Kick-off: standard analog RC servo

Builders of trainer and sport radio-controlled aircraft need a standard-size analog servo. It turns a control surface's arm to the angle that the receiver commands. It has to replace servos in trays that they already own. Plan for 100,000 a year.

**Fit**
- The body drops into a 40 x 20 mm tray cut-out, with its lead going through first.
- It hangs on four rubber grommets on a 48 x 9.7 mm pattern. The grommets slide into 4.4 mm holes from the ends.
- There is 30 mm of room below the mounting face and 15 mm above it, including the output spline.
- Standard arms fit a 23-tooth spline, 5.9 mm across, and are held by a 2.6 mm thread-forming centre screw.
- The lead reaches at least 250 mm and ends in a three-way plug at 2.54 mm pitch for 0.64 mm square pins.
- Mass is at most 42 g with the lead.

**Performance**
- The supply is 4.8 to 6.0 V, with at most 7 W drawn at stall.
- Pulses of 900 to 2,100 microseconds every 20 ms command 60 degrees either way.
- At 6 V it gives 0.47 N m at stall, which is 2.4 kg on a 20 mm arm, and 429 deg/s unloaded. At 4.8 V it gives 0.34 N m at stall.
- Stall lasts only seconds. A steady 0.1 N m has to be held in flight.
- On a 10 mm arm the pushrod pulls sideways on the spline with up to 47 N.
- Free play at the arm is at most 2 degrees.
- An arm turned by hand past its travel must meet a firm stop, good for the stall torque, before anything inside is harmed.

**Use**
- Dusty flying fields. Dust must stay out, but the servo needn't be water resistant.
- After a crash the owner should be able to open it with a small screwdriver and replace broken drive parts.

Processes and suppliers are open.

---

**A narrow window for the ratio**

I start with the motor, because the power limit fixes it. At 6 V, 7 W allows no less than 36/7 = 5.1 ohm in the whole loop. A round brushed motor, 15 mm across and 15 mm long, has 5 ohm and 3.1 mN m/A. With leads and transistors I count 5.3 ohm, so stall draws 1.13 A, or 6.8 W.

I estimate that the gear train drags 0.16 A and passes 77 % of the torque. The motor then has (1.13 − 0.16) x 3.1 = 3.0 mN m to give, and 0.47 N m needs a ratio of at least 0.47/(0.0030 x 0.77) = 203. Unloaded, the motor turns at (6 − 0.16 x 5.3)/0.0031 = 1,660 rad/s, and 429 deg/s allows at most 222. I choose 9:50, 10:51, 8:25 and 9:21, together 207:1.

Three stages would need about 5.9:1 each. Behind a nine-tooth pinion of module 0.7, the last wheel would then have 53 teeth and measure 37 mm, in a case that is 19 mm wide. So there are four.

**Folding the train over the motor**

Laid out in a row, the four centre distances alone add up to 38.1 mm, and the end wheels would take the row well past the 40 mm cut-out. I fold the train onto two pins. The first gear lies low on the middle pin, the second sits on the end pin above the motor, and the third returns to the middle pin and drives the output.

The motor stands upright at the end away from the output. Lying down it would still be 15 mm high, and it would need a crown gear. The board goes under it. From the base up, the board's top is at 4.6 mm, the motor's face at 19.6, the gear floor at 20.6, the top of the train at 31.6 and the spline's end at 40.0.

The fold has one awkward spot: the end pin stands only 0.3 mm off the motor's axis, directly above its pinion. A small moulded tower bridges the pinion and holds the pin. The second gear is shaped like a hat to fit over it, and a hub inside the hat gives it about 7 mm of bore.

**What the teeth can carry**

At stall the last mesh carries 0.47 N m/7.56 mm = 62 N. With a face of 4.75 mm, module 0.7 and a form factor near 2.4, one tooth alone bears 62/(4.75 x 0.7) x 2.4 = 45 MPa at its root. Module 0.4 on the same face would bear 65 MPa even with a kinder factor of 2. Damp PA6 yields at about 45 MPa, so in nylon even the coarse tooth would have no margin on paper, and a tooth stripped in flight can bring the aircraft down on someone.

Steel would end that worry. But the four gears hold about 2.1 cm³, so steel would add some 14 g and take the servo past 42 g. I make them of unfilled acetal. It yields at about 65 MPa, 65/45 = 1.4 times the stress, but is less tough than nylon in a crash, so I put the teeth on the test list. The third stage has module 0.55 and the two fast ones 0.3.

The motor pinion is brass. Only 0.33 mm is left between its bore and its tooth roots, too little for a plastic press fit.

The gears run on hardened 1.5 mm pins. With 71 N and 35 N of tooth force on the middle pin, taken as simply supported, bending reaches about 680 MPa. A soft pin would stay bent.

**Holding the output**

The pushrod pulls with 47 N, 2 mm below the spline's end. The bearing's middle is 4.7 mm lower, and the lower support another 7.9 mm down. The upper support therefore takes 47 x 12.6/7.9 = 75 N, and the lower one 28 N plus most of the tooth force, 94 N at worst.

I put a shielded 6 x 10 x 3 mm ball bearing at the top, whose static rating is about 200 N. At the bottom the gear runs on a moulded journal, 4.6 mm across. A second ball bearing would add parts where I expect slow turning and grease to be enough.

The mounting tabs belong to the gear cover, which also holds the bearing. The bearing's load thus reaches the tray without crossing a seam. The journal's load crosses the upper one.

A potentiometer sits under the journal, and its flatted shaft plugs into the output gear. Gearing it from the side would add that mesh's backlash to every reading. It has 220 degrees of range, so I set the stops at 90 degrees either way. A lug on the output wheel meets ribs in the cover at a mean radius of 5.8 mm. At stall torque that is 81 N on about 1.2 x 2.7 mm, or 25 MPa.

**Case, board and lead**

At this volume the case and gears are injection moulded. The case is PA6-GF30, stiff enough to hold the gear centres and good for thread-forming screws. It splits at 3.2 and 24.0 mm above the base. The middle body is cored from both ends, with the gear floor between. Low lips at both seams are meant to keep dust out.

Moulded press seats would scatter too much as plain bores, so bearing, motor and potentiometer are gripped by small crush ribs. Each gear gets three pin gates to keep it round, sunk where their stubs can't rub. The gears' bores have only 0.03 mm of play and the journal 0.08. For that the mould's steel has to be lapped to size after the first shots, which I accept.

The FR4 board is 35.2 x 16.6 x 0.8 mm. It compares each command pulse with the potentiometer and drives the motor through four transistors, and it cuts the current back when a stall outlasts a few seconds. Motor and potentiometer are soldered straight into it, so there are no internal wires apart from the lead. That is a 22 AWG ribbon, about 300 mm long. Out and back it drops some 40 mV at stall. It leaves through a soft strain relief that is trapped at the lower seam.

**Putting it together**

1. The pins are pressed into the middle body.
2. The pinion is pressed onto the motor, and motor, potentiometer and board are soldered into one group in a jig. It goes in from below, with glue in the motor's pocket.
3. The lead is threaded through the strain relief and soldered to the board. Strain relief and bottom cover follow, so that the board is backed when the output gear is pushed onto the potentiometer.
4. First, second, output and third gear drop in from above, in that order.
5. The gear cover closes with its bearing already in, and four 2 x 28 mm screws come up from below. They hold 5.4 mm deep in the cover.

For repair, the same four cross-recessed screws free the gear cover, and the gears lift out. The motor is glued and soldered, so it is replaced together with the middle body.

**Check against the brief**

- Cut-out 40 x 20 mm: met, the body is 39 x 19 at its largest. The soft boot stands 4.2 mm out at the lead's end and has to be led through at a tilt.
- Grommets: met, 4.4 mm holes, open to the ends, on 48 x 9.7 mm.
- Room below and above the mounting face: met, 26.4 of 30 mm and 13.6 of 15 mm.
- Spline, arm screw and plug: met, with 23 teeth, 5.92 mm across, a 2.2 mm pilot and three sockets at 2.54 mm.
- Lead: met, about 300 mm for the 250 mm asked.
- Mass: met, about 38 g with the lead, against 42 g.
- Supply and power: to be tested. I calculate 6.8 W at 6 V, and a loop resistance 3 % lower would already reach 7 W. The motor's order therefore has to guarantee at least 36/7 − 0.3 = 4.84 ohm.
- Pulses and travel: to be tested on the finished board. The mechanism leaves 90 degrees either way.
- Stall torque: to be tested. Motor and train work out to 0.48 N m at 6 V and 0.37 N m at 4.8 V. At 6 V that is only 2 % in hand, which about 5 K of warming in the winding uses up. So the ratio has to rise before release; the speed leaves room up to 222. The acetal teeth yield at 1.4 times their calculated stress, and have to be tried at stall and with knocks on the arm. That factor is for one load at room temperature; fatigue and warm strength are still to be worked out.
- Speed: to be tested, calculated at 461 deg/s.
- Steady 0.1 N m: to be tested. It takes at most 0.36 A on average, or 0.36² x 5 = 0.65 W of heat in the motor if the current is smooth. In full-current bursts every 20 ms, as is usual in analog servos, it is 0.36 x 1.13 x 5 = 2.0 W, so the board's way of driving has to be settled first. At full current a jammed surface would put 1.13² x 5 = 6.4 W into it. That risks a fire or a lost aircraft, so the board cuts the motor back to about 0.36 A when a stall outlasts a few seconds, and restores full current as soon as the arm is free; a heating test has to set the delay.
- Side load: met at the ball bearing, with 80 N at worst against about 200 N. The journal's wear is to be tested.
- Free play: to be tested. I estimate 1.7 degrees, if the close fits are held.
- Stops: to be tested. The contact pressure at stall torque is moderate, at 25 MPa, but the strength of lug and ribs and hard turning by hand still have to be proved.
- Dust: lips at both seams, to be tested. There are no seals. The lips stop short of the screw bosses, and the lower seam has none at the lead's end; if dust enters there, those gaps need a gasket.
- Repair: met, with one small screwdriver. The gears lift out singly. The motor is glued and soldered in and can't be changed alone, so the middle body is sold as a spare part, with pins, motor, potentiometer, board and lead already fitted; the owner moves covers and gears across, the bottom cover first.

design.py (build123d, millimetres) builds the pieces and their assembly, and ends with product, the parts list, where each made piece names the folder of its shop programs. Its other words: bodies: what moves as one, the first standing still; joins: how the copies of a body hold; joints: a tree, each at 0 in the pose drawn; flexible: thin and springy; couples: gears, screws, belts and cables; cables: drawn only; order: each copy with the way it comes from, and how far; show: about six seconds of the product at work; part_of: the larger machine; in_place: wound, tied or threaded where it sits; yearly: how many are made in a year; spec: the ratings, loads, sizes and flows of such a product; drives: what moves each axis; tools: tool points with their payload. Part 1 of 2:

FILE: design.py
from math import acos, cos, pi, radians, sin, tan

from build123d import *


# Case. Its three pieces share one datum, the middle of the base.
CASE_L, CASE_W, CORNER_R = 39.0, 19.0, 2.2  # at the lower seam; drops into the 40 x 20 standard servo tray
LOW_SEAM, HIGH_SEAM = 3.2, 24.0
DRAFT, COVER_DRAFT = 0.5, 1.5
SEAM_INSET = (HIGH_SEAM - LOW_SEAM) * tan(radians(DRAFT))
EDGE_R, ROOT_R = 0.4, 0.25
WALL = 1.0
LEAD_IN = 0.3
SCREW_X, SCREW_Y, BOSS_R = 17.2, 7.3, 2.0
SCREW_PLACES = [(sx * SCREW_X, sy * SCREW_Y) for sx in (1, -1) for sy in (1, -1)]
SCREW_D, SCREW_PITCH, SCREW_L, HEAD_D, HEAD_H = 2.0, 0.6, 28.0, 3.3, 1.3
CLEAR_D, PILOT_D = 2.2, 1.7  # for 2 mm thread-forming screws in glass-filled nylon
LIP_H, LIP_PLAY, PILOT_PLAY = 0.5, 0.1, 0.03  # dust lips at the seams; the upper ones also pilot the gear cover
LIP_X, LIP_Y = 14.8, 4.9  # the lips end short of the screw bosses
SEAT_PLAY, CRUSH, CRUSH_R = 0.1, 0.09, 0.3  # a moulded press seat is clear, and its ribs are tight, both on the diameter
PIN_CRUSH = 0.02  # all that the pins' small bosses bear; blind seats at both ends keep the pins in

# Gear train, 207 : 1. Each stage: module, pinion teeth, wheel teeth, pinion shift, wheel shift, backlash in mm
STAGE_1 = (0.3, 9, 50, 0.35, -0.18, 0.04)
STAGE_2 = (0.3, 10, 51, 0.35, -0.18, 0.04)
STAGE_3 = (0.55, 8, 25, 0.35, -0.12, 0.03)
STAGE_4 = (0.7, 9, 21, 0.35, 0.1, 0.03)
# Contact ratios are 1.29, 1.31, 1.23 and 1.22, and 1.13 at least with all play and 0.02 of moulding error against the mesh.
# At stall, with one tooth carrying all, the roots bear a nominal 16, 43, 45 and 44 MPa; acetal yields at about 65.
PRESSURE_ANGLE = 25
PINION_TOOTH, WHEEL_TOOTH, HOBBED_TOOTH = (0.9, 1.2), (1.05, 1.1), (0.9, 1.25)  # addendum and dedendum, in modules
OUTPUT_X, LAST_CENTRES, CENTRES, FIRST_CENTRES = 9.75, 10.8, 9.2, 8.9  # the working centres of stage 4, of stages 2 and 3, and of stage 1
MIDDLE_X = OUTPUT_X - LAST_CENTRES
END_X, MOTOR_X = MIDDLE_X - CENTRES, MIDDLE_X - FIRST_CENTRES
PIN_D, MIDDLE_PIN_L, END_PIN_L, PIN_TOP = 1.5, 16.0, 11.0, 33.4
# Bores and journal are formed by ground steel that is lapped to size after the first shots; at these diameters
# shrinkage scatters by 0.01. Their play and the teeth's backlash leave 1.7 degrees of lost motion at the spline
RUN_PLAY, JOURNAL_PLAY, END_PLAY, GEAR_GAP = 0.03, 0.08, 0.15, 0.25
GEAR_BORE = PIN_D + RUN_PLAY
FIRST_FACE, SECOND_FACE, THIRD_FACE, OUTPUT_FACE = 0.9, 1.5, 3.1, 4.75
FIRST_Z = 20.6
SECOND_Z = FIRST_Z + FIRST_FACE + GEAR_GAP
THIRD_Z = OUTPUT_Z = SECOND_Z + SECOND_FACE + GEAR_GAP
TRAIN_TOP = OUTPUT_Z + OUTPUT_FACE + GEAR_GAP + THIRD_FACE
FIRST_H, SECOND_H, THIRD_H = THIRD_Z - FIRST_Z, TRAIN_TOP - SECOND_Z, TRAIN_TOP - THIRD_Z
HAT_D, HAT_ROOF, HOLLOW_D, HUB_D = 9.0, 1.1, 6.9, 3.4  # the second gear's crown over the tower, and the long hub inside it
HAT_H = SECOND_H - THIRD_FACE - GEAR_GAP
THIRD_HUB_D, THIRD_RIM_D, THIRD_WEB = 4.4, 9.4, 1.6
PINION_Z, PINION_H, PINION_BORE = 20.4, 1.3, 1.5
# Each gear has a ring of pin gates. They lie in wells, the third gear's in its web, so that no vestige rubs
GATES, GATE_START, WELL_D, WELL_DRAFT = 3, 60, 2.0, 15
FIRST_GATE_RING, SECOND_GATE_RING, OUTPUT_GATE_RING = 3.0, 5.0, 4.0
WELL_DEPTH, FIRST_WELL_DEPTH = 0.5, 0.3

# Output gear
OUTPUT_TOP = 40.0
SPLINE_TEETH, SPLINE_D, SPLINE_ROOT_D, SPLINE_Z = 23, 5.92, 5.46, 35.0
SPLINE_GROOVE, SPLINE_FLOOR = 0.6, 0.15
ARM_PILOT_D, ARM_PILOT_DEPTH = 2.2, 8.8  # for the arm's 2.6 mm thread-forming screw
OUTPUT_HUB_D, OUTPUT_RIM_D, OUTPUT_WEB, SHOULDER_D = 7.2, 9.8, 2.0, 6.4
LUG_W, LUG_R, LUG_H = 2.6, 6.4, 3.1  # meets the cover's stop ribs at 90 degrees either way
BEARING_BORE, BEARING_D, BEARING_W, BEARING_Z = 6.0, 10.0, 3.0, 31.8  # MR106ZZ
BEARING_SPLIT_D = 7.2
JOURNAL_D, JOURNAL_TOP, JOURNAL_BORE = 4.6, 27.3, 2.8  # at its top; the gear's bore has the same draft, and stands on that top
SOCKET_DEPTH, SOCKET_PLAY = 2.8, 0.2
SOCKET_CRUSH, SOCKET_RIB_PITCH = 0.06, 1.2  # four ribs grip the potentiometer's flats: no backlash, and 12 N to push on

# Gear cover
SHOULDER_Z, DECK_Z, BOSS_Z = 33.9, 34.5, 35.6
SLOPE_X, SLOPE_ANGLE = -2.8, 11.5
DECK_FROM, DECK_TO, DECK_W, DECK_R, DECK_BLEND = -2.3, 18.4, 16.8, 1.0, 0.15
PANEL_FROM, PANEL_TO, PANEL_W, PANEL_R, PANEL_H = -14.1, -3.3, 16.0, 0.8, 4.0
PANEL_BEVEL, PANEL_DRAFT = 33, 6
LABEL_X, LABEL_L, LABEL_W, LABEL_R, LABEL_T, LABEL_GAP = -8.5, 8.8, 13.8, 0.8, 0.3, 0.15
OUTPUT_BOSS_D, OUTPUT_BOSS_R, OUTPUT_HOLE_D = 12.0, 0.6, 6.3
TAB_SPAN, TAB_TOP, TAB_T, TAB_R, TAB_EDGE_R = 55.0, 28.8, 2.4, 1.0, 0.3
MOUNT_X, MOUNT_Y, MOUNT_D, MOUNT_SLOT = 48.0, 9.7, 4.4, 3.1  # standard servo mounting pattern, for rubber grommets
TAB_RIB_W, TAB_RIB_TIP, TAB_RIB_HIGH, TAB_RIB_LOW = 1.8, 25.1, 1.4, 0.9
STEP_LOW_X, STEP_HIGH_X = 16.9, 17.2  # the stepped mould line beside the tabs
COVER_WALL, CEILING_Z = 0.86, 33.1
PIN_BOSS_D, COVER_RIB_W = 3.4, 0.9
STOP_R, STOP_W, GUSSET_L, GUSSET_W, STOP_GAP = 5.15, 1.2, 3.7, 1.4, 0.4
PILOT_TOPS = {SCREW_X: 32.6, -SCREW_X: 30.0}

# Middle body, inside
FLOOR_Z = 20.6
UNDER_Z = FLOOR_Z - WALL
TRAY_WALL, LIP_W = 0.9, 0.4
TOWER_D, TOWER_TOP, TOWER_ROOF, TOWER_DRAFT = 6.3, 22.9, 21.9, 3
POST_D, POST_TOP, POST_CLEAR_R = 3.1, 24.4, 7.85  # the end pin's post is cut back, so that the first wheel drops straight past it
FIRST_ROOM_R, FIRST_RECESS = 8.0, 0.2
POCKET_Z, POCKET_PLAY, POCKET_SIDE = 12.5, 0.05, 3.5
MOTOR_PILOT_D = 4.42
RIB_W, JOURNAL_RIB_H, POT_RIB_L, POT_RIB_H, POT_CRUSH_PITCH = 1.0, 2.6, 7.6, 3.0, 6.4
LEDGE_PLACES, LEDGE_Y = (1.5, 11.5), 7.4

# Bottom cover
BOTTOM_DRAFT, BOTTOM_FLOOR, BOTTOM_WALL = 2.0, 1.1, 1.75
RELIEF_R, RELIEF_H = 2.7, 1.4  # corner reliefs for the screw heads

# Motor
MOTOR_D, MOTOR_L, MOTOR_CAP, MOTOR_SHAFT_D = 15.0, 15.0, 2.5, 1.5
MOTOR_BOSS_D, MOTOR_BOSS_H = 4.4, 0.7
KNURL_D = 1.56  # over the straight knurl at the shaft's end, which bites into the pinion's drilled bore
PEG_Y, PEG_D, PEG_H = 4.8, 1.3, 0.8
TERMINAL_Y, TERMINAL_W, TERMINAL_T, TERMINAL_L = 5.5, 1.2, 0.3, 1.8

# Potentiometer
POT_W, POT_H, POT_PLAY = 10.0, 5.5, 0.1
POT_FOOT_W, POT_FOOT_PITCH = 1.4, 8.0  # it stands on the board as high as the motor, so it needs no wires
POT_SHAFT_D, POT_FLATS, POT_SHAFT_TOP = 2.5, 1.7, 29.8
POT_FLOAT = 0.08  # its rotor floats so far to any side, and leaves the gear's side load to journal and bearing
POT_TAG_Y, POT_TAG_PITCH, POT_TAG_W = -4.2, 2.5, 0.6

# Control board, parts toward the bottom cover
BOARD_T, BOARD_TOP, BOARD_PLAY = 0.8, UNDER_Z - MOTOR_L, 0.1
BOARD_FROM, BOARD_TO, BOARD_W = -18.2, 17.0, 16.6
BOARD_NOTCH = BOSS_R + 0.3
MOTOR_PADS, MOTOR_PAD_HOLE = [(MOTOR_X, side * TERMINAL_Y) for side in (-1, 1)], 1.4
LEAD_PADS, LEAD_PAD_HOLE = [(13.2, k * 2.2) for k in (-1, 0, 1)], 0.9  # signal, supply, ground
POT_PADS, POT_PAD_HOLE = [(OUTPUT_X + k * POT_TAG_PITCH, POT_TAG_Y) for k in (-1, 0, 1)], 0.9  # counter-clockwise end, wiper, clockwise end

# Lead, strain relief, tie and plug
WIRE_D, LEAD_Z = 1.3, 2.9  # 22 AWG ribbon, 305 long
NECK_W, NECK_H, NECK_SQUEEZE = 5.6, 2.6, 0.3  # the notch; closing the case squeezes the neck onto the lead
FLANGE_W, FLANGE_H, FLANGE_T = 7.0, 3.5, 0.8
BOOT_L, BOOT_TAPER = 3.4, 2
TIE_AT, TIE_RADII, TIE_W, TIE_T = (62.4, -0.9, 6.3), (4.6, 3.5), 2.4, 0.6
TIE_TAILS = [((-3.7, -2.1), (8.4, -7.0, -1.3), 90), ((3.7, -2.2), (-1.2, 11.6, 0.0), 120)]  # root (y, z), tip and twist
PLUG_AT, PLUG_RISE, PLUG_ROLL = (75.4, 0.0, 9.0), 44, 76
PLUG_L, PLUG_W, PLUG_T, PLUG_PITCH = 14.0, 7.8, 2.7, 2.54  # universal servo plug, for 0.64 square pins
GRIP_L, GRIP_W, GRIP_T = 5.0, 8.1, 3.7
CAVITY_W, CONTACT_L, BARREL_L = 1.9, 6.0, 5.0
# The middle wire from the strain relief, folded into four loops: x, y, z and the ribbon's twist
LEAD_WAY = [
    (29.8, -0.3, 2.6, 0), (38.1, -0.5, 2.8, 0), (48.0, -0.8, 3.2, 0), (56.0, -1.4, 3.9, 0), (63.0, -2.1, 4.3, 0), (72.2, 1.0, 1.5, 0),
    (78.3, 0.1, 1.3, 0), (80.9, -3.5, 7.5, 0), (76.1, -5.1, 10.2, 0), (69.6, -4.0, 8.5, 0), (62.3, -3.4, 6.7, 0), (49.2, -4.1, 14.5, 0),
    (41.5, -2.0, 15.9, 0), (38.4, -0.1, 10.7, 0), (42.7, -0.2, 5.6, 0), (53.4, 0.5, 5.0, 0), (62.0, 0.9, 5.6, 0), (72.8, 5.2, 1.1, 0),
    (81.1, 3.5, 1.4, 0), (86.0, 2.4, 1.0, 0), (90.0, 2.2, 5.3, 0), (85.7, 2.5, 9.8, 0), (78.6, 3.5, 5.9, 0), (75.3, 4.8, 3.1, 0),
    (62.0, 0.9, 7.0, 0), (55.3, 3.9, 6.4, 0), (46.5, 4.1, 3.4, 0), (41.9, 3.2, 9.1, 0), (44.6, 1.6, 12.9, 0), (53.5, 0.0, 11.3, 0),
    (63.5, 0.1, 8.0, 0), (69.1, 0.4, 7.2, 30),
]

UP = (Align.CENTER, Align.CENTER, Align.MIN)
DOWN = (Align.CENTER, Align.CENTER, Align.MAX)


def level(z):
    return Plane.XY.offset(z)


def lean(height):
    """How far a wall with the least draft leans over its height."""
    return height * tan(radians(DRAFT))


def under(z):
    """The plane at height z, looking down."""
    return Plane((0, 0, z), x_dir=(1, 0, 0), z_dir=(0, 0, -1))


def case_outline(inset=0.0):
    return RectangleRounded(CASE_L - 2 * inset, CASE_W - 2 * inset, CORNER_R - inset)


def room_outline(z, inset, boss_r=BOSS_R):
    """The inside of the case between its four screw bosses."""
    with BuildSketch(level(z)) as room:
        case_outline(inset)
        with Locations(*SCREW_PLACES):
            Circle(boss_r, mode=Mode.SUBTRACT)
        fillet(room.vertices(), EDGE_R)
    return room.sketch


def lip_outline(z, inset, width, play=0.0):
    """Four straight strips inside the walls, from boss to boss."""
    with BuildSketch(level(z)) as lips:
        with GridLocations(0, CASE_W - 2 * inset - width, 1, 2):
            Rectangle(2 * (LIP_X + play), width)
        with GridLocations(CASE_L - 2 * inset - width, 0, 2, 1):
            Rectangle(width, 2 * (LIP_Y + play))
    return lips.sketch


def bearing_seat():
    """Eight crush ribs take up the scatter of moulding."""
    with BuildSketch(level(BEARING_Z)) as seat:
        with Locations((OUTPUT_X, 0)):
            Circle((BEARING_D + SEAT_PLAY) / 2)
            with PolarLocations((BEARING_D - CRUSH) / 2 + CRUSH_R, 8):
                Circle(CRUSH_R, mode=Mode.SUBTRACT)
    return seat.sketch


def pin_seat(x, z):
    """A clear bore with four flats that grip the pin."""
    with BuildSketch(level(z)) as seat:
        with Locations((x, 0)):
            Circle((PIN_D + SEAT_PLAY) / 2)
            Rectangle(PIN_D - PIN_CRUSH, PIN_D - PIN_CRUSH, mode=Mode.INTERSECT)
    return seat.sketch


def lead_in(x, y, z, d, way, size=LEAD_IN):
    """Chamfers the mouth of a hole that runs from z upward (way 1) or downward (way -1)."""
    with Locations(Location((x, y, z), (0 if way > 0 else 180, 0, 0))):
        Cone(d / 2 + size, d / 2 - size, 2 * size, align=UP, mode=Mode.SUBTRACT)


def crush_ribs(places, height):
    """Upright ribs under the gear floor that grip what is pushed in from below; each ends in a lead-in."""
    with BuildPart(mode=Mode.PRIVATE) as ribs:
        with Locations(*places):
            Cylinder(CRUSH_R, height - 2 * LEAD_IN, align=DOWN)
            with Locations((0, 0, 2 * LEAD_IN - height)):
                Cone(CRUSH_R / 4, CRUSH_R, 2 * LEAD_IN, align=DOWN)
    return ribs.part


def toothed(z, module, teeth, shift, backlash, tooth, phase):
    """Involute teeth with full-round roots, thinned by half the pair's backlash; phase is the first tooth's angle, in pitches."""
    addendum, dedendum = tooth
    pressure, pitch_r, step = radians(PRESSURE_ANGLE), module * teeth / 2, 2 * pi / teeth
    base_r, tip_r, root_r = pitch_r * cos(pressure), pitch_r + module * (shift + addendum), pitch_r + module * (shift - dedendum)
    foot_r = max(base_r, root_r + 0.35 * module)
    radii = [foot_r + (tip_r - foot_r) * (k / 4) ** 1.5 for k in range(5)]
    half = (pi / 2 + 2 * shift * tan(pressure) - backlash / 2 / module) / teeth + tan(pressure) - pressure
    flank = [(r, half - tan(acos(base_r / r)) + acos(base_r / r)) for r in radii]
    with BuildSketch(level(z)) as outline:
        with BuildLine():
            for k in range(teeth):
                middle = (k + phase) * step
                rising = [polar(r, middle - angle) for r, angle in flank]
                falling = [polar(r, middle + angle) for r, angle in reversed(flank)]
                Spline(rising)
                ThreePointArc(rising[-1], polar(tip_r, middle), falling[0])
                Spline(falling)
                ThreePointArc(falling[-1], polar(root_r, middle + step / 2), polar(foot_r, middle + step - flank[0][1]))
        make_face()
    return outline.sketch


def polar(r, angle):
    return r * cos(angle), r * sin(angle)


def pinion_outline(stage, z=0.0, tooth=PINION_TOOTH, phase=0.0):
    module, teeth, _, shift, _, backlash = stage
    return toothed(z, module, teeth, shift, backlash, tooth, phase)


def wheel_outline(stage, z=0.0):
    module, _, teeth, _, shift, backlash = stage
    return toothed(z, module, teeth, shift, backlash, WHEEL_TOOTH, 0 if teeth % 2 else 0.5)


def slope_outline(below=0.0):
    """All that lies above the shoulder's fall toward the motor end, seen from the side."""
    z, fall = SHOULDER_Z - below, tan(radians(SLOPE_ANGLE))
    with BuildSketch(Plane.XZ) as wedge:
        Polygon((SLOPE_X, z), (SLOPE_X, BOSS_Z), (-CASE_L, BOSS_Z), (-CASE_L, z - (CASE_L + SLOPE_X) * fall), align=None)
    return wedge.sketch


def panel_outline(z, inset=0.0):
    """The label panel's section at height z: bevelled toward the motor end, drafted elsewhere."""
    flare = (DECK_Z - z) * tan(radians(PANEL_DRAFT)) - inset
    front = PANEL_FROM - (DECK_Z - z) * tan(radians(PANEL_BEVEL)) + inset / cos(radians(PANEL_BEVEL))
    back = PANEL_TO + flare
    with BuildSketch(level(z)) as section:
        with Locations(((front + back) / 2, 0)):
            Rectangle(back - front, PANEL_W + 2 * flare)
    return section.sketch


def make_gear_cover():
    with BuildPart() as cover:
        # Shell with its falling shoulder
        with BuildSketch(level(HIGH_SEAM)):
            case_outline(SEAM_INSET)
        extrude(amount=SHOULDER_Z - HIGH_SEAM, taper=COVER_DRAFT)
        extrude(slope_outline(), amount=CASE_W, both=True, mode=Mode.SUBTRACT)
        crease = lambda edge: abs(edge.center().X - SLOPE_X) < 0.01
        fillet([edge for edge in cover.edges() if edge.bounding_box().min.Z > TAB_TOP and not crease(edge)], EDGE_R)
        # Deck, output boss and label panel
        with BuildPart() as deck:
            with BuildSketch(level(DECK_Z - WALL)):
                with Locations(((DECK_FROM + DECK_TO) / 2, 0)):
                    RectangleRounded(DECK_TO - DECK_FROM, DECK_W, DECK_R)
            extrude(amount=WALL, taper=COVER_DRAFT)
            fillet(deck.edges().group_by(Axis.Z)[-1], EDGE_R)
            with BuildSketch(level(DECK_Z)):
                with Locations((OUTPUT_X, 0)):
                    Circle(OUTPUT_BOSS_D / 2)
            extrude(amount=BOSS_Z - DECK_Z, taper=COVER_DRAFT)
            fillet(deck.edges().group_by(Axis.Z)[-1], OUTPUT_BOSS_R)
            fillet(deck.edges().filter_by(GeomType.CIRCLE).sort_by(SortBy.RADIUS)[-1], ROOT_R)
        fillet(cover.faces().filter_by(Plane.XY).filter_by_position(Axis.Z, SHOULDER_Z - 0.01, SHOULDER_Z + 0.01)[0].inner_wires()[0].edges(), DECK_BLEND)
        with BuildPart() as panel:
            loft([panel_outline(DECK_Z - PANEL_H), panel_outline(DECK_Z)], ruled=True)
            fillet(panel.edges().group_by(Axis.Z)[1], PANEL_R)
            fillet(panel.edges().group_by(Axis.Z)[-1], EDGE_R)
        foot = lambda edge: edge.center().X < SLOPE_X and edge.bounding_box().max.Z < SHOULDER_Z + 0.01 and panel.part.distance_to(edge @ 0.5) < 0.01
        fillet(cover.edges().filter_by(foot), ROOT_R)
        with BuildSketch(level(DECK_Z)):
            with Locations((LABEL_X, 0)):
                RectangleRounded(LABEL_L + 2 * LABEL_GAP, LABEL_W + 2 * LABEL_GAP, LABEL_R + LABEL_GAP)
        extrude(amount=-LABEL_T, mode=Mode.SUBTRACT)
        # Mounting tabs with keyholes, blended into the end walls, and those walls below them
        with BuildPart() as tabs:
            with BuildSketch(level(TAB_TOP)):
                case_outline(SEAM_INSET + (TAB_TOP - HIGH_SEAM) * tan(radians(COVER_DRAFT)))
            extrude(amount=WALL, taper=COVER_DRAFT)
            with Locations((0, 0, TAB_TOP)):
                Box(TAB_SPAN + WALL, CASE_W + WALL, TAB_T, align=DOWN)
            fillet(tabs.faces().filter_by(Plane.XY).sort_by(Axis.Z)[1].inner_wires()[0].edges(), TAB_EDGE_R)
            with BuildSketch(level(TAB_TOP - TAB_T)) as plan:
                RectangleRounded(TAB_SPAN, CASE_W - 2 * SEAM_INSET, TAB_R)
                with GridLocations(MOUNT_X, MOUNT_Y, 2, 2):
                    Circle(MOUNT_D / 2, mode=Mode.SUBTRACT)
                with GridLocations(TAB_SPAN, MOUNT_Y, 2, 2):
                    Rectangle(TAB_SPAN - MOUNT_X, MOUNT_SLOT, mode=Mode.SUBTRACT)
                fillet(plan.vertices().filter_by(lambda corner: abs(abs(corner.Y) - MOUNT_Y / 2) < MOUNT_D / 2), TAB_EDGE_R)
            extrude(amount=TAB_T + WALL, mode=Mode.INTERSECT)
            with BuildSketch(level(HIGH_SEAM)):
                case_outline(SEAM_INSET)
            extrude(amount=TAB_TOP - TAB_T - HIGH_SEAM)
            with BuildSketch(Plane.XZ):
                Polygon((-STEP_LOW_X, HIGH_SEAM), (STEP_LOW_X, HIGH_SEAM), (STEP_HIGH_X, TAB_TOP), (STEP_HIGH_X, DECK_Z), (-STEP_HIGH_X, DECK_Z), (-STEP_HIGH_X, TAB_TOP), align=None)
            extrude(amount=CASE_W, both=True, mode=Mode.SUBTRACT)
        with BuildPart() as ribs:
            with BuildSketch(level(TAB_TOP)):
                SlotOverall(2 * TAB_RIB_TIP, TAB_RIB_W)
            extrude(amount=TAB_RIB_HIGH + WALL, taper=COVER_DRAFT)
            with BuildSketch(Plane.XZ):
                root = CASE_L / 2 - WALL
                Polygon((0, TAB_TOP), (TAB_RIB_TIP + WALL, TAB_TOP), (TAB_RIB_TIP + WALL, TAB_TOP + TAB_RIB_LOW), (root, TAB_TOP + TAB_RIB_HIGH), (0, TAB_TOP + TAB_RIB_HIGH), align=None)
                mirror(about=Plane.YZ)
            extrude(amount=CASE_W, both=True, mode=Mode.INTERSECT)
            fillet([edge for edge in ribs.edges() if edge.bounding_box().min.Z > TAB_TOP + TAB_EDGE_R and edge.bounding_box().size.X > 0.01], TAB_EDGE_R)
        # Gear room and the rebate for the body's lips
        with BuildPart(mode=Mode.SUBTRACT):
            extrude(room_outline(HIGH_SEAM, SEAM_INSET + COVER_WALL, BOSS_R - 0.1), amount=CEILING_Z - HIGH_SEAM, taper=1)
            with BuildPart(mode=Mode.SUBTRACT):
                extrude(slope_outline(WALL), amount=CASE_W, both=True)
                loft([panel_outline(TAB_TOP, WALL), panel_outline(DECK_Z, WALL)], ruled=True, mode=Mode.SUBTRACT)
        rebate = SEAM_INSET + TRAY_WALL - LIP_W - PILOT_PLAY
        extrude(lip_outline(HIGH_SEAM, rebate, LIP_W + LIP_PLAY, LIP_PLAY), amount=LIP_H + END_PLAY, mode=Mode.SUBTRACT)
        # Bearing housing, pin bosses, the rib that ties them and the two stop ribs with their gussets
        boss_z = TRAIN_TOP + END_PLAY
        with BuildSketch(under(CEILING_Z)):
            with Locations((OUTPUT_X, 0)):
                Circle(OUTPUT_BOSS_D / 2)
            with Locations(((END_X + OUTPUT_X) / 2, 0)):
                Rectangle(OUTPUT_X - END_X, COVER_RIB_W)
        extrude(amount=CEILING_Z - BEARING_Z)
        with BuildSketch(under(CEILING_Z)):
            with Locations((MIDDLE_X, 0), (END_X, 0)):
                Circle(PIN_BOSS_D / 2)
        extrude(amount=CEILING_Z - boss_z)
        stop_l = CASE_W / 2 - WALL + 0.2 - STOP_R
        with BuildSketch(under(CEILING_Z)):
            with Locations((OUTPUT_X - (LUG_W + STOP_W) / 2, 0)), GridLocations(0, 2 * STOP_R + stop_l, 1, 2):
                Rectangle(STOP_W, stop_l)
            with Locations((OUTPUT_X - (LUG_W + GUSSET_L) / 2, 0)), GridLocations(0, 2 * STOP_R + GUSSET_W, 1, 2):
                Rectangle(GUSSET_L, GUSSET_W)
        extrude(amount=CEILING_Z - (OUTPUT_Z + OUTPUT_FACE + STOP_GAP), taper=DRAFT)
        # Bearing seat; its shoulder touches the outer ring only
        extrude(bearing_seat(), amount=BEARING_W, mode=Mode.SUBTRACT)
        with Locations((OUTPUT_X, 0, BEARING_Z)):
            Cylinder(BEARING_D / 2 - 0.6, BEARING_W + 0.15, align=UP, mode=Mode.SUBTRACT)
            Cylinder(OUTPUT_HOLE_D / 2, BOSS_Z, align=UP, mode=Mode.SUBTRACT)
        lead_in(OUTPUT_X, 0, BEARING_Z, BEARING_D - CRUSH, 1, 0.18)
        # Pin seats without play, which also dowel the cover, and screw pilots
        for x in (MIDDLE_X, END_X):
            extrude(pin_seat(x, boss_z), amount=PIN_TOP + END_PLAY - boss_z, mode=Mode.SUBTRACT)
            lead_in(x, 0, boss_z, PIN_D + SEAT_PLAY, 1, 0.2)
        for x, y in SCREW_PLACES:
            with Locations((x, y, HIGH_SEAM)):
                Cylinder(PILOT_D / 2, PILOT_TOPS[x] - HIGH_SEAM, align=UP, mode=Mode.SUBTRACT)
            lead_in(x, y, HIGH_SEAM, PILOT_D, 1)
    return cover.part


def make_middle_body():
    with BuildPart() as body:
        with BuildSketch(level(LOW_SEAM)):
            case_outline()
        extrude(amount=HIGH_SEAM - LOW_SEAM, taper=DRAFT)
        # Room for motor and electronics below the floor, gear tray and lips above it
        extrude(room_outline(LOW_SEAM, WALL, BOSS_R), amount=UNDER_Z - LOW_SEAM, taper=DRAFT, mode=Mode.SUBTRACT)
        with BuildPart(mode=Mode.SUBTRACT) as tray:
            extrude(room_outline(FLOOR_Z, SEAM_INSET + TRAY_WALL), amount=HIGH_SEAM - FLOOR_Z)
            fillet(tray.edges().group_by(Axis.Z)[0], ROOT_R)
        extrude(lip_outline(HIGH_SEAM, SEAM_INSET + TRAY_WALL - LIP_W, LIP_W), amount=LIP_H)
        # Tower over the motor pinion, the first wheel's recess and seat, and the end pin's post
        with BuildSketch(level(FLOOR_Z)):
            with Locations((END_X, 0)):
                Circle(TOWER_D / 2)
        extrude(amount=TOWER_TOP - FLOOR_Z, taper=TOWER_DRAFT)
        with Locations((MIDDLE_X, 0, FIRST_Z - FIRST_RECESS)):
            Cone(FIRST_ROOM_R, FIRST_ROOM_R + 0.1, HIGH_SEAM - FIRST_Z, align=UP, mode=Mode.SUBTRACT)
            Cylinder(PIN_BOSS_D / 2, FIRST_RECESS, align=UP)
        with BuildSketch(level(TOWER_ROOF)):
            with Locations((END_X, 0)):
                Circle(POST_D / 2)
            with Locations((MIDDLE_X, 0)):
                Circle(POST_CLEAR_R, mode=Mode.SUBTRACT)
        extrude(amount=POST_TOP - TOWER_ROOF, taper=DRAFT)
        # Output journal and its three ribs
        with BuildPart() as journal:
            with Locations((OUTPUT_X, 0, FLOOR_Z)):
                Cone(JOURNAL_D / 2 + lean(JOURNAL_TOP - FLOOR_Z), JOURNAL_D / 2, JOURNAL_TOP - FLOOR_Z, align=UP)
            chamfer(journal.edges().group_by(Axis.Z)[-1], 0.2)
        with BuildSketch(level(FLOOR_Z)):
            with Locations((OUTPUT_X, 0)):
                Rectangle(RIB_W, CASE_W - 2 * TRAY_WALL)
                Rectangle(CASE_L / 2 - TRAY_WALL - OUTPUT_X, RIB_W, align=(Align.MIN, Align.CENTER))
        extrude(amount=JOURNAL_RIB_H)
        # Motor pocket: a curved wall across the case, and three ribs on the case's walls
        with BuildSketch(under(UNDER_Z)):
            with Locations((MOTOR_X, 0)):
                Circle(MOTOR_D / 2 + WALL + 0.1)
            with Locations((MOTOR_X + POCKET_SIDE, 0)):
                Rectangle(CASE_L, CASE_W, align=(Align.MAX, Align.CENTER), mode=Mode.SUBTRACT)
                Rectangle(RIB_W, CASE_W - WALL, align=(Align.MIN, Align.CENTER))
        extrude(amount=UNDER_Z - POCKET_Z, taper=DRAFT)
        with BuildSketch(under(UNDER_Z)):
            with Locations((MOTOR_X, 0)), PolarLocations(MOTOR_D / 2 + WALL / 2, 3, 90, 270):
                Rectangle(2 * WALL, RIB_W)
        extrude(amount=UNDER_Z - POCKET_Z, taper=DRAFT)
        # Middle pin's boss, the four walls of the potentiometer's seat with two crush ribs each, and board ledges
        with BuildSketch(under(UNDER_Z)):
            with Locations((MIDDLE_X, 0)):
                Circle(PIN_BOSS_D / 2)
        extrude(amount=UNDER_Z - (PIN_TOP - MIDDLE_PIN_L - WALL))
        with BuildSketch(under(UNDER_Z)):
            with Locations((OUTPUT_X, 0)), PolarLocations((POT_W + RIB_W) / 2 + POT_PLAY, 4):
                Rectangle(RIB_W, POT_RIB_L)
        extrude(amount=POT_RIB_H, taper=COVER_DRAFT)
        sides = PolarLocations((POT_W - CRUSH) / 2 + CRUSH_R, 4)
        add(crush_ribs([Pos(OUTPUT_X, 0, UNDER_Z) * side * Pos(0, k * POT_CRUSH_PITCH / 2) for side in sides for k in (-1, 1)], POT_RIB_H))
        ledge_l = CASE_W / 2 - WALL / 2 - LEDGE_Y
        with BuildSketch(under(UNDER_Z)):
            with Locations(*[(x, 0) for x in LEDGE_PLACES]), GridLocations(0, 2 * LEDGE_Y + ledge_l, 1, 2):
                Rectangle(RIB_W + 0.1, ledge_l)
        extrude(amount=UNDER_Z - BOARD_TOP, taper=DRAFT)
        # Motor pocket with four crush ribs on the can, pilot for the motor's boss, pinion room and clocking peg
        pocket_r, pilot_r = MOTOR_D / 2 + POCKET_PLAY, MOTOR_PILOT_D / 2
        mouth_r = pocket_r + lean(UNDER_Z - POCKET_Z)
        roof_r = pilot_r - (TOWER_ROOF - FLOOR_Z) * tan(radians(TOWER_DRAFT))
        with BuildSketch(Plane.XZ.shift_origin((MOTOR_X, 0, 0))):
            Polygon((0, POCKET_Z), (mouth_r + LEAD_IN, POCKET_Z), (mouth_r, POCKET_Z + 2 * LEAD_IN), (pocket_r, UNDER_Z), (pilot_r + 0.15, UNDER_Z),
                    (pilot_r, UNDER_Z + 0.15), (pilot_r, FLOOR_Z), (roof_r, TOWER_ROOF), (0, TOWER_ROOF), align=None)
        revolve(axis=Axis((MOTOR_X, 0, 0), (0, 0, 1)), mode=Mode.SUBTRACT)
        add(crush_ribs([Pos(MOTOR_X, 0, UNDER_Z) * place for place in PolarLocations((MOTOR_D - CRUSH) / 2 + CRUSH_R, 4)], UNDER_Z - POCKET_Z - WALL))
        with Locations((MOTOR_X, PEG_Y, UNDER_Z)):
            Cylinder(PEG_D / 2, PEG_H, align=DOWN)
        # Pin seats and journal bore
        for x, top, length in ((MIDDLE_X, FIRST_Z, MIDDLE_PIN_L), (END_X, POST_TOP, END_PIN_L)):
            extrude(pin_seat(x, PIN_TOP - length), amount=length, mode=Mode.SUBTRACT)
            lead_in(x, 0, top, PIN_D - PIN_CRUSH, -1, 0.2)
        with Locations((OUTPUT_X, 0, UNDER_Z)):
            Cone(JOURNAL_BORE / 2 + 0.06, JOURNAL_BORE / 2, JOURNAL_TOP - UNDER_Z, align=UP, mode=Mode.SUBTRACT)
        lead_in(OUTPUT_X, 0, UNDER_Z, JOURNAL_BORE + 0.12, 1)
        # Screw holes, cored from both ends
        half = (HIGH_SEAM - LOW_SEAM) / 2
        with Locations(*[(x, y, LOW_SEAM + half) for x, y in SCREW_PLACES]):
            Cone(CLEAR_D / 2, CLEAR_D / 2 + 0.1, half, align=UP, mode=Mode.SUBTRACT)
            Cone(CLEAR_D / 2 + 0.1, CLEAR_D / 2, half, align=DOWN, mode=Mode.SUBTRACT)
        # Upper half of the notch for the strain relief
        with Locations((CASE_L / 2, 0, LEAD_Z)):
            Box(4 * WALL, NECK_W, NECK_H, mode=Mode.SUBTRACT)
    return body.part


def relief_outline(z, radius):
    """The four corners outside the screws, rounded about each screw."""
    with BuildSketch(level(z)) as corners:
        with GridLocations(2 * SCREW_X + CASE_W / 2, 2 * SCREW_Y + CASE_W / 2, 2, 2):
            RectangleRounded(CASE_W / 2 + 2 * radius, CASE_W / 2 + 2 * radius, radius)
    return corners.sketch


def make_bottom_cover():
    with BuildPart() as cover:
        with BuildSketch(under(LOW_SEAM)):
            case_outline()
        extrude(amount=LOW_SEAM, taper=BOTTOM_DRAFT)
        fillet(cover.edges().group_by(Axis.Z)[0], EDGE_R)
        with BuildPart(mode=Mode.SUBTRACT) as reliefs:
            extrude(relief_outline(0, RELIEF_R), amount=RELIEF_H, taper=BOTTOM_DRAFT)
            fillet(reliefs.edges().group_by(Axis.Z)[-1], 2 * EDGE_R)
        # Lips that enter the body and shut the board in; none at the lead's end
        with BuildPart():
            extrude(lip_outline(LOW_SEAM, WALL + LIP_PLAY, BOTTOM_WALL - WALL - LIP_PLAY), amount=BOARD_TOP - BOARD_T - BOARD_PLAY - LOW_SEAM)
            with Locations((CASE_L / 2, 0, LOW_SEAM)):
                Box(4 * WALL, CASE_W, 4 * WALL, mode=Mode.SUBTRACT)
        # Room for the board's parts
        with BuildPart(mode=Mode.SUBTRACT) as room:
            with Locations(((BOTTOM_WALL - WALL) / 2, 0, BOTTOM_FLOOR)):
                Box(CASE_L - BOTTOM_WALL - WALL, CASE_W - 2 * BOTTOM_WALL, LOW_SEAM - BOTTOM_FLOOR, align=UP)
            extrude(relief_outline(0, RELIEF_R + 0.8), amount=LOW_SEAM, mode=Mode.SUBTRACT)
            corners = room.edges().filter_by(Axis.Z)
            fillet(corners.group_by(Axis.X)[0] + corners.group_by(Axis.X)[-1] + corners.group_by(Axis.Y)[0] + corners.group_by(Axis.Y)[-1], EDGE_R)
            fillet(room.edges().group_by(Axis.Z)[0], ROOT_R)
        with Locations(*[(x, y, 0) for x, y in SCREW_PLACES]):
            Cylinder(CLEAR_D / 2, LOW_SEAM, align=UP, mode=Mode.SUBTRACT)
        # Lower half of the notch for the strain relief
        with Locations((CASE_L / 2, 0, LEAD_Z)):
            Box(4 * WALL, NECK_W, NECK_H, mode=Mode.SUBTRACT)
    return cover.part


def make_label():
    with BuildPart() as label:
        with BuildSketch():
            RectangleRounded(LABEL_L, LABEL_W, LABEL_R)
        extrude(amount=LABEL_T)
    return label.part


def web_recess(hub_d, rim_d, floor, top):
    """The section of the ring that is cored out of a wheel between hub and rim."""
    slant = (top - floor) * tan(radians(COVER_DRAFT))
    with BuildSketch(Plane.XZ) as recess:
        Polygon((hub_d / 2 + slant, floor), (rim_d / 2 - slant, floor), (rim_d / 2, top), (hub_d / 2, top), align=None)
        fillet(recess.vertices().group_by(Axis.Y)[0], LEAD_IN)
    return recess.sketch


def gate_wells(ring, depth):
    """Sinks the pin gates into a wheel's underside."""
    with BuildPart(mode=Mode.PRIVATE) as wells:
        with BuildSketch():
            with PolarLocations(ring, GATES, GATE_START):
                Circle(WELL_D / 2)
        extrude(amount=depth, taper=WELL_DRAFT)
        fillet(wells.edges().group_by(Axis.Z)[-1], ROOT_R)
    add(wells.part, mode=Mode.SUBTRACT)


def make_output_gear():
    top, shoulder = OUTPUT_TOP - OUTPUT_Z, BEARING_Z - END_PLAY - OUTPUT_Z
    neck, socket = SPLINE_Z - OUTPUT_Z, JOURNAL_TOP - OUTPUT_Z
    with BuildPart() as gear:
        # Wheel, cored from above, with its stop lug
        extrude(wheel_outline(STAGE_4), amount=OUTPUT_FACE)
        revolve(web_recess(OUTPUT_HUB_D, OUTPUT_RIM_D, OUTPUT_WEB, OUTPUT_FACE), axis=Axis.Z, mode=Mode.SUBTRACT)
        with BuildSketch(level(OUTPUT_WEB)):
            Rectangle(LUG_R, LUG_W, align=(Align.MIN, Align.CENTER))
        extrude(amount=OUTPUT_FACE + LUG_H - OUTPUT_WEB, taper=DRAFT)
        # Shoulder, bearing seat and spline
        with BuildSketch(Plane.XZ):
            Polygon((0, OUTPUT_FACE), (SHOULDER_D / 2 + lean(shoulder - OUTPUT_FACE), OUTPUT_FACE), (SHOULDER_D / 2, shoulder), (BEARING_BORE / 2, shoulder),
                    (BEARING_BORE / 2, shoulder + BEARING_W), (SPLINE_D / 2 + 0.02, neck), (0, neck), align=None)
        revolve(axis=Axis.Z)
        with BuildPart():
            with BuildSketch(level(neck)):
                Circle(SPLINE_D / 2)
                with PolarLocations(SPLINE_ROOT_D / 2, SPLINE_TEETH):
                    depth = (SPLINE_D - SPLINE_ROOT_D) / 2
                    Polygon((0, -SPLINE_FLOOR / 2), (depth, -SPLINE_GROOVE / 2), (depth, SPLINE_GROOVE / 2), (0, SPLINE_FLOOR / 2), align=None, mode=Mode.SUBTRACT)
            extrude(amount=top - neck, taper=DRAFT)
            with Locations((0, 0, top)):
                crown_r = SPLINE_D / 2 - EDGE_R
                Cone(crown_r + top, crown_r, top, align=DOWN, mode=Mode.INTERSECT)
        with Locations((0, 0, top)):
            Cone(ARM_PILOT_D / 2 - lean(ARM_PILOT_DEPTH), ARM_PILOT_D / 2, ARM_PILOT_DEPTH, align=DOWN, mode=Mode.SUBTRACT)
        lead_in(0, 0, top, ARM_PILOT_D, -1, EDGE_R)
        # Bore that runs and stands on the journal, and the socket for the potentiometer's flats
        bore_r = (JOURNAL_D + JOURNAL_PLAY) / 2
        Cone(bore_r + lean(socket), bore_r, socket, align=UP, mode=Mode.SUBTRACT)
        lead_in(0, 0, 0, 2 * (bore_r + lean(socket)), 1, 0.2)
        with BuildSketch(level(socket)):
            Circle((POT_SHAFT_D + SOCKET_PLAY) / 2)
            Rectangle(POT_FLATS + SEAT_PLAY, JOURNAL_D, mode=Mode.INTERSECT)
            with GridLocations(POT_FLATS - SOCKET_CRUSH + 2 * CRUSH_R, SOCKET_RIB_PITCH, 2, 2):
                Circle(CRUSH_R, mode=Mode.SUBTRACT)
        extrude(amount=SOCKET_DEPTH, mode=Mode.SUBTRACT)
        lead_in(0, 0, socket, POT_SHAFT_D - LEAD_IN, 1)
        gate_wells(OUTPUT_GATE_RING, WELL_DEPTH)
    return gear.part


def gear_bore(bottom, top):
    """It drops over its pin, so its lead-in is below."""
    with Locations((0, 0, bottom)):
        Cylinder(GEAR_BORE / 2, top - bottom, align=UP, mode=Mode.SUBTRACT)
    lead_in(0, 0, bottom, GEAR_BORE, 1, 0.15)


def make_first_gear():
    with BuildPart() as gear:
        extrude(wheel_outline(STAGE_1), amount=FIRST_FACE)
        extrude(pinion_outline(STAGE_2, FIRST_FACE, phase=0.5), amount=FIRST_H - FIRST_FACE)
        gear_bore(0, FIRST_H)
        gate_wells(FIRST_GATE_RING, FIRST_WELL_DEPTH)
    return gear.part


def make_second_gear():
    """Its hub reaches down inside the crown and stands on the post, so that 7 mm of bore keep the wheel square."""
    hub_end, roof = POST_TOP - SECOND_Z, HAT_H - HAT_ROOF
    with BuildPart() as gear:
        extrude(wheel_outline(STAGE_2), amount=SECOND_FACE)
        with BuildSketch(level(SECOND_FACE)):
            Circle(HAT_D / 2)
        extrude(amount=HAT_H - SECOND_FACE, taper=1)
        fillet(gear.edges().group_by(Axis.Z)[-1], EDGE_R)
        extrude(pinion_outline(STAGE_3, HAT_H), amount=SECOND_H - HAT_H)
        with BuildSketch():
            Circle(HOLLOW_D / 2)
        extrude(amount=roof, taper=1, mode=Mode.SUBTRACT)
        with BuildSketch(under(roof)):
            Circle(HUB_D / 2)
        extrude(amount=roof - hub_end, taper=1)
        rings = gear.edges().filter_by(lambda edge: edge.is_closed).group_by(Axis.Z)
        fillet(rings[1] + rings[3], ROOT_R)
        gear_bore(hub_end, SECOND_H)
        gate_wells(SECOND_GATE_RING, WELL_DEPTH)
    return gear.part


def make_third_gear():
    with BuildPart() as gear:
        extrude(pinion_outline(STAGE_4), amount=THIRD_H - THIRD_FACE)
        extrude(wheel_outline(STAGE_3, THIRD_H - THIRD_FACE), amount=THIRD_FACE)
        revolve(web_recess(THIRD_HUB_D, THIRD_RIM_D, THIRD_H - THIRD_FACE + THIRD_WEB, THIRD_H), axis=Axis.Z, mode=Mode.SUBTRACT)
        gear_bore(0, THIRD_H)
    return gear.part


def make_motor_pinion():
    with BuildPart() as pinion:
        extrude(pinion_outline(STAGE_1, tooth=HOBBED_TOOTH), amount=PINION_H)
        Cylinder(PINION_BORE / 2, PINION_H, align=UP, mode=Mode.SUBTRACT)
    return pinion.part


def make_strain_relief():
    """Along x, from the case's outer face."""
    with BuildPart() as relief:
        with BuildSketch(Plane.YZ):
            Rectangle(NECK_W, NECK_H + NECK_SQUEEZE)
        extrude(amount=-WALL)
        with BuildSketch(Plane.YZ, Plane.YZ.offset(-WALL - FLANGE_T)):
            RectangleRounded(FLANGE_W, FLANGE_H, EDGE_R)
        extrude(amount=FLANGE_T)
        with BuildSketch(Plane.YZ.offset(FLANGE_T)):
            RectangleRounded(NECK_W, NECK_H + NECK_SQUEEZE, 2 * EDGE_R)
        extrude(amount=BOOT_L, taper=BOOT_TAPER)
        with BuildSketch(Plane.YZ):
            SlotOverall(3 * WIRE_D, WIRE_D)
        extrude(amount=2 * BOOT_L, both=True, mode=Mode.SUBTRACT)
    return relief.part


def pad_places(pads):
    """The board lies face down, so its y runs against the case's."""
    return Locations(*[(x, -y) for x, y in pads])


def board_outline():
    with BuildSketch() as outline:
        with Locations(((BOARD_FROM + BOARD_TO) / 2, 0)):
            Rectangle(BOARD_TO - BOARD_FROM, BOARD_W)
        with GridLocations(2 * (SCREW_X + BOSS_R), 2 * (SCREW_Y + BOSS_R), 2, 2):
            RectangleRounded(2 * (BOARD_NOTCH + BOSS_R), 2 * (BOARD_NOTCH + BOSS_R), WALL, mode=Mode.SUBTRACT)
        with Locations((MOTOR_X, 0)):
            Circle(MOTOR_BOSS_D / 2 + 0.2, mode=Mode.SUBTRACT)
    return outline.sketch


def make_control_board():
    with BuildPart() as board:
        extrude(board_outline(), amount=BOARD_T)
        with BuildSketch():
            for pads, hole in ((MOTOR_PADS, MOTOR_PAD_HOLE), (LEAD_PADS, LEAD_PAD_HOLE), (POT_PADS, POT_PAD_HOLE)):
                with pad_places(pads):
                    Circle(hole / 2)
        extrude(amount=BOARD_T, mode=Mode.SUBTRACT)
    return board.part


def make_motor():
    """The front face lies on z = 0, the steel can below it; its plastic end cap stands on the board."""
    with BuildPart() as motor:
        Cylinder(MOTOR_D / 2, MOTOR_L - MOTOR_CAP, align=DOWN)
        fillet(motor.edges().group_by(Axis.Z)[-1], 2 * EDGE_R)
        with Locations((0, 0, -MOTOR_L)):
            Cylinder(MOTOR_D / 2 - 0.2, MOTOR_CAP, align=UP)
            Cylinder(MOTOR_BOSS_D / 2, MOTOR_BOSS_H, align=DOWN)
            with GridLocations(0, 2 * TERMINAL_Y, 1, 2):
                Box(TERMINAL_W, TERMINAL_T, TERMINAL_L, align=DOWN)
        Cylinder(MOTOR_BOSS_D / 2, MOTOR_BOSS_H, align=UP)
        with GridLocations(0, 2 * PEG_Y, 1, 2):
            Cylinder(PEG_D / 2 + 0.05, PEG_H + 0.4, align=DOWN, mode=Mode.SUBTRACT)
        with Locations((0, 0, -MOTOR_L + WALL)):
            Cylinder(MOTOR_SHAFT_D / 2 + 0.02, 2 * MOTOR_L, align=UP, mode=Mode.SUBTRACT)
    return motor.part


def make_motor_shaft():
    with BuildPart() as shaft:
        with Locations((0, 0, -MOTOR_L + WALL)):
            Cylinder(MOTOR_SHAFT_D / 2, MOTOR_L - WALL + PINION_Z + PINION_H - UNDER_Z, align=UP)
        with Locations((0, 0, PINION_Z - UNDER_Z)):
            Cylinder(KNURL_D / 2, PINION_H, align=UP)
        chamfer(shaft.edges().group_by(Axis.Z)[-1], 0.15)
    return shaft.part

def make_potentiometer():
    """The seating face lies on z = 0; below it the body, its four feet and three terminals."""
    stand = UNDER_Z - POT_H - BOARD_TOP
    with BuildPart() as pot:
        with BuildSketch():
            RectangleRounded(POT_W, POT_W, WALL)
        extrude(amount=-POT_H)
        chamfer(pot.edges().group_by(Axis.Z)[-1], LEAD_IN)
        with Locations((0, 0, -POT_H)), GridLocations(POT_FOOT_PITCH, POT_FOOT_PITCH, 2, 2):
            Box(POT_FOOT_W, POT_FOOT_W, stand, align=DOWN)
        with Locations((0, POT_TAG_Y, -POT_H)), GridLocations(POT_TAG_PITCH, 0, 3, 1):
            Box(POT_TAG_W, TERMINAL_T, stand + TERMINAL_L, align=DOWN)
        Cylinder(POT_SHAFT_D / 2 + POT_FLOAT, POT_H - WALL, align=DOWN, mode=Mode.SUBTRACT)
    return pot.part


def make_potentiometer_shaft():
    with BuildPart() as shaft:
        with Locations((0, 0, WALL - POT_H)):
            Cylinder(POT_SHAFT_D / 2, POT_SHAFT_TOP - UNDER_Z + POT_H - WALL, align=UP)
        with Locations((0, 0, JOURNAL_TOP - UNDER_Z - LEAD_IN)), GridLocations(POT_FLATS + WALL, 0, 2, 1):
            Box(WALL, POT_SHAFT_D, 2 * SOCKET_DEPTH, align=UP, mode=Mode.SUBTRACT)
        chamfer(shaft.edges().group_by(Axis.Z)[-1], 0.2)
    return shaft.part


def bearing_ring(bore, outside):
    """Balls, cage and shields are drawn as part of the outer ring"""
    with BuildPart() as ring:
        Cylinder(outside / 2, BEARING_W, align=UP)
        Cylinder(bore / 2, BEARING_W, align=UP, mode=Mode.SUBTRACT)
        chamfer(ring.edges().filter_by(GeomType.CIRCLE), 0.1)
    return ring.part


def make_bearing_inner_ring():
    return bearing_ring(BEARING_BORE, BEARING_SPLIT_D)


def make_bearing_outer_ring():
    return bearing_ring(BEARING_SPLIT_D + 0.06, BEARING_D)


def dowel_pin(length):
    with BuildPart() as pin:
        Cylinder(PIN_D / 2, length, align=UP)
        chamfer(pin.edges().filter_by(GeomType.CIRCLE), 0.15)
    return pin.part


def make_middle_pin():
    return dowel_pin(MIDDLE_PIN_L)


def make_end_pin():
    return dowel_pin(END_PIN_L)


def make_case_screw():
    """Cross-recessed pan head on z = 0, the shank below it."""
    with BuildPart() as screw:
        Cylinder(HEAD_D / 2, HEAD_H, align=UP)
        fillet(screw.edges().group_by(Axis.Z)[-1], 0.6)
        Cylinder(SCREW_D / 2, SCREW_L, align=DOWN)
        chamfer(screw.edges().group_by(Axis.Z)[0], LEAD_IN)
        with BuildSketch(Plane.XZ, Plane.YZ):
            Polygon((-0.95, HEAD_H), (-0.35, 0.3), (0.35, 0.3), (0.95, HEAD_H), align=None)
        extrude(amount=0.22, both=True, mode=Mode.SUBTRACT)
    return screw.part


def make_plug_housing():
    """Along z from the wires' end, the three ways side by side in x."""
    with BuildPart() as plug:
        Box(PLUG_W, PLUG_T, PLUG_L, align=UP)
        chamfer(plug.edges().filter_by(Axis.Z).group_by(Axis.Y)[0], LEAD_IN)
        with Locations((0, (GRIP_T - PLUG_T) / 2, 0)):
            Box(GRIP_W, GRIP_T, GRIP_L, align=UP)
        # Contact cavities, pin entries and latch windows
        with GridLocations(PLUG_PITCH, 0, 3, 1):
            Box(CAVITY_W, CAVITY_W, PLUG_L - WALL, align=UP, mode=Mode.SUBTRACT)
            Box(WALL, WALL, PLUG_L, align=UP, mode=Mode.SUBTRACT)
            with Locations((0, PLUG_T / 2, PLUG_L - CONTACT_L)):
                Box(CAVITY_W - 0.5, WALL, CONTACT_L / 2, align=UP, mode=Mode.SUBTRACT)
    return plug.part


def make_plug_contact():
    """Square socket above z = 0, crimp barrel below it"""
    with BuildPart() as contact:
        Box(CAVITY_W - 0.06, CAVITY_W - 0.06, CONTACT_L, align=UP)
        Cylinder(CAVITY_W / 2 - 0.1, BARREL_L, align=DOWN)
        Cylinder(WIRE_D / 2 + 0.02, BARREL_L, align=DOWN, mode=Mode.SUBTRACT)
        with Locations((0, 0, CONTACT_L)):
            Box(0.64, 0.64, CONTACT_L - WALL, align=DOWN, mode=Mode.SUBTRACT)
    return contact.part


def make_twist_tie():
    """A band about x round the folded lead, with its two ends."""
    with BuildPart() as tie:
        with BuildSketch(Plane.YZ):
            Ellipse(TIE_RADII[0] + TIE_T, TIE_RADII[1] + TIE_T)
        extrude(amount=TIE_W / 2, both=True)
        fillet(tie.edges().filter_by(GeomType.ELLIPSE), TIE_T / 2)
        for (y, z), tip, twist in TIE_TAILS:
            way = Vector(tip) - Vector(0, y, z)
            with BuildSketch(Plane((0, y, z), x_dir=way.cross(Vector(0, 0, 1)), z_dir=way)):
                SlotOverall(TIE_W - TIE_T, TIE_T, rotation=twist)
            extrude(amount=way.length)
        with BuildSketch(Plane.YZ):
            Ellipse(*TIE_RADII)
        extrude(amount=2 * TIE_W, both=True, mode=Mode.SUBTRACT)
    return tie.part


FACE_DOWN = (180, 0, 0)
PLUG_PLACE = Pos(PLUG_AT) * Rot(0, 90 - PLUG_RISE, 0) * Rot(0, 0, 90 - PLUG_ROLL)
CONTACT_PLACES = [PLUG_PLACE * Pos(k * PLUG_PITCH, 0, PLUG_L - WALL - CONTACT_L) for k in (-1, 0, 1)]


def cable(d, finish, stations):
    return {"d": d, "finish": finish, "through": [["case", [round(v, 2) for v in at], [round(v, 3) for v in Vector(way).normalized()]] for at, way in stations]}


def lead_wire(k, finish):
    """One wire of the ribbon, k = -1, 0 or 1: from its pad through the strain relief and the loops to its contact."""
    along = Vector(1, 0, 0)
    pad_x, pad_y = LEAD_PADS[k + 1]
    stations = [((pad_x, pad_y, BOARD_TOP - BOARD_T - WIRE_D / 2), along), ((CASE_L / 2 - WALL - FLANGE_T, k * WIRE_D, LEAD_Z), along), ((CASE_L / 2 + FLANGE_T + BOOT_L, k * WIRE_D, LEAD_Z), along)]
    middle = [Vector(CASE_L / 2 + BOOT_L, 0, LEAD_Z), *(Vector(row[:3]) for row in LEAD_WAY), Vector(PLUG_AT)]
    for before, at, after, row in zip(middle, middle[1:], middle[2:], LEAD_WAY):
        way = ((after - at) / (after - at).length ** 2 + (at - before) / (at - before).length ** 2).normalized()
        across = (Vector(0, 1, 0) - way * way.Y).normalized().rotate(Axis((0, 0, 0), way), -row[3])
        stations.append((at + across * k * WIRE_D, way))
    into = PLUG_PLACE.z_axis.direction
    stations += [((PLUG_PLACE * Pos(k * PLUG_PITCH, 0, 0)).position, into), (CONTACT_PLACES[k + 1].position - into * 0.2, into)]
    return cable(WIRE_D, finish, stations)


if __name__ == "__main__":
    case_screw, contact = make_case_screw(), make_plug_contact()
    assembly = Compound(children=[
        Location((0, 0, 0)) * make_middle_body(),  # Middle body-1
        Location((0, 0, 0)) * make_gear_cover(),  # Gear cover-1
        Location((0, 0, 0)) * make_bottom_cover(),  # Bottom cover-1
        Location((LABEL_X, 0, DECK_Z - LABEL_T)) * make_label(),  # Label-1
        *[Location((x, y, RELIEF_H), FACE_DOWN) * case_screw for x, y in SCREW_PLACES],  # Case screw
        Location((OUTPUT_X, 0, OUTPUT_Z)) * make_output_gear(),  # Output gear-1
        Location((MIDDLE_X, 0, THIRD_Z)) * make_third_gear(),  # Third gear-1
        Location((END_X, 0, SECOND_Z)) * make_second_gear(),  # Second gear-1
        Location((MIDDLE_X, 0, FIRST_Z)) * make_first_gear(),  # First gear-1
        Location((MOTOR_X, 0, PINION_Z)) * make_motor_pinion(),  # Motor pinion-1
        Location((MIDDLE_X, 0, PIN_TOP - MIDDLE_PIN_L)) * make_middle_pin(),  # Middle pin-1
        Location((END_X, 0, PIN_TOP - END_PIN_L)) * make_end_pin(),  # End pin-1
        Location((OUTPUT_X, 0, BEARING_Z)) * make_bearing_inner_ring(),  # Bearing inner ring-1
        Location((OUTPUT_X, 0, BEARING_Z)) * make_bearing_outer_ring(),  # Bearing outer ring-1
        Location((MOTOR_X, 0, UNDER_Z)) * make_motor(),  # Motor-1
        Location((MOTOR_X, 0, UNDER_Z)) * make_motor_shaft(),  # Motor shaft-1
        Location((OUTPUT_X, 0, UNDER_Z)) * make_potentiometer(),  # Potentiometer-1
        Location((OUTPUT_X, 0, UNDER_Z)) * make_potentiometer_shaft(),  # Potentiometer shaft-1
        Location((0, 0, BOARD_TOP), FACE_DOWN) * make_control_board(),  # Control board-1
        Location((CASE_L / 2, 0, LEAD_Z)) * make_strain_relief(),  # Strain relief-1
        Location(TIE_AT) * make_twist_tie(),  # Twist tie-1
        PLUG_PLACE * make_plug_housing(),  # Plug housing-1
        *[place * contact for place in CONTACT_PLACES],  # Plug contact
    ])


def hinge(name, x, z, **more):
    return {"name": name, "type": "hinge", "on": "case", "moves": name, "at": [x, 0, z], "axis": [0, 0, 1], **more}


def mesh(follows, drive, stage, pinion, wheel):
    return {"follows": follows, "drive": drive, "ratio": -stage[2] / stage[1], "between": [pinion, wheel]}


SCREW_THREAD = [{"male": True, "d": SCREW_D, "pitch": -SCREW_PITCH, "from": [0, 0, 0], "to": [0, 0, -SCREW_L]}]
MOTOR = "brushed DC motor 15 x 15, 6 V, 17500 rpm clockwise, 5 ohm, stall 3.5 mN m at 1.2 A, knurled shaft"
POTENTIOMETER = "servo potentiometer 5k linear, 220 deg, 10 mm body on board stand-offs, floating 2.5 mm shaft with two flats"
BEARING = "ball bearing MR106ZZ 6 x 10 x 3"
PLUG = "universal servo plug, 3 crimp sockets at 2.54 mm, 3 A"
CASE_FINISH, GEAR_FINISH = "#1c1c1d plastic", "#f1f0ee plastic"
ABOVE, BELOW = [0, 0, 1], [0, 0, -1]

product = {
    "name": "Standard analog RC servo",
    "yearly": 100000,
    "part_of": "radio-controlled model aircraft",
    "pieces": {
        "Gear cover": {"folder": "gear_cover", "material": "PA6-GF30", "finish": CASE_FINISH},
        "Middle body": {"folder": "middle_body", "material": "PA6-GF30", "finish": CASE_FINISH},
        "Bottom cover": {"folder": "bottom_cover", "material": "PA6-GF30", "finish": CASE_FINISH},
        "Label": {"folder": "label", "material": "PET", "finish": "#0c0c0c plastic"},
        "Output gear": {"folder": "output_gear", "material": "acetal (POM)", "finish": GEAR_FINISH},
        "Third gear": {"folder": "third_gear", "material": "acetal (POM)", "finish": GEAR_FINISH},
        "Second gear": {"folder": "second_gear", "material": "acetal (POM)", "finish": GEAR_FINISH},
        "First gear": {"folder": "first_gear", "material": "acetal (POM)", "finish": GEAR_FINISH},
        "Motor pinion": {"folder": "motor_pinion", "material": "brass C360", "finish": "brass"},
        "Strain relief": {"folder": "strain_relief", "material": "TPE", "finish": "black rubber"},
        "Control board": {"folder": "control_board", "material": "FR4", "finish": "green plastic"},
        "Motor": {"bought": MOTOR, "material": "steel", "finish": "zinc steel", "grams": 12.7},
        "Motor shaft": {"bought": MOTOR, "material": "steel", "finish": "steel", "grams": 0.3},
        "Potentiometer": {"bought": POTENTIOMETER, "material": "PBT-GF30", "finish": "black plastic", "grams": 1.4},
        "Potentiometer shaft": {"bought": POTENTIOMETER, "material": "acetal (POM)", "finish": "black plastic", "grams": 0.1},
        "Bearing inner ring": {"bought": BEARING, "material": "bearing steel", "finish": "steel", "grams": 0.25},
        "Bearing outer ring": {"bought": BEARING, "material": "bearing steel", "finish": "steel", "grams": 0.5},
        "Middle pin": {"bought": "hardened dowel pin 1.5 m6 x 16, steel, ISO 8734", "material": "hardened steel", "finish": "steel", "grams": 0.22},
        "End pin": {"bought": "hardened dowel pin 1.5 m6 x 11, steel", "material": "hardened steel", "finish": "steel", "grams": 0.15},
        "Case screw": {"bought": "thread-forming pan head screw 2 x 28, cross recess PH0", "material": "steel", "finish": "blackened steel", "grams": 0.67, "threads": SCREW_THREAD},
        "Plug housing": {"bought": PLUG, "material": "PBT-GF30", "finish": "#2c2d30 plastic", "grams": 0.25},
        "Plug contact": {"bought": PLUG, "material": "phosphor bronze", "finish": "gold", "grams": 0.08},
        "Twist tie": {"bought": "twist tie, plastic-covered wire, 2.4 x 60", "material": "PVC", "finish": "black plastic", "grams": 0.15, "flexible": True},
    },
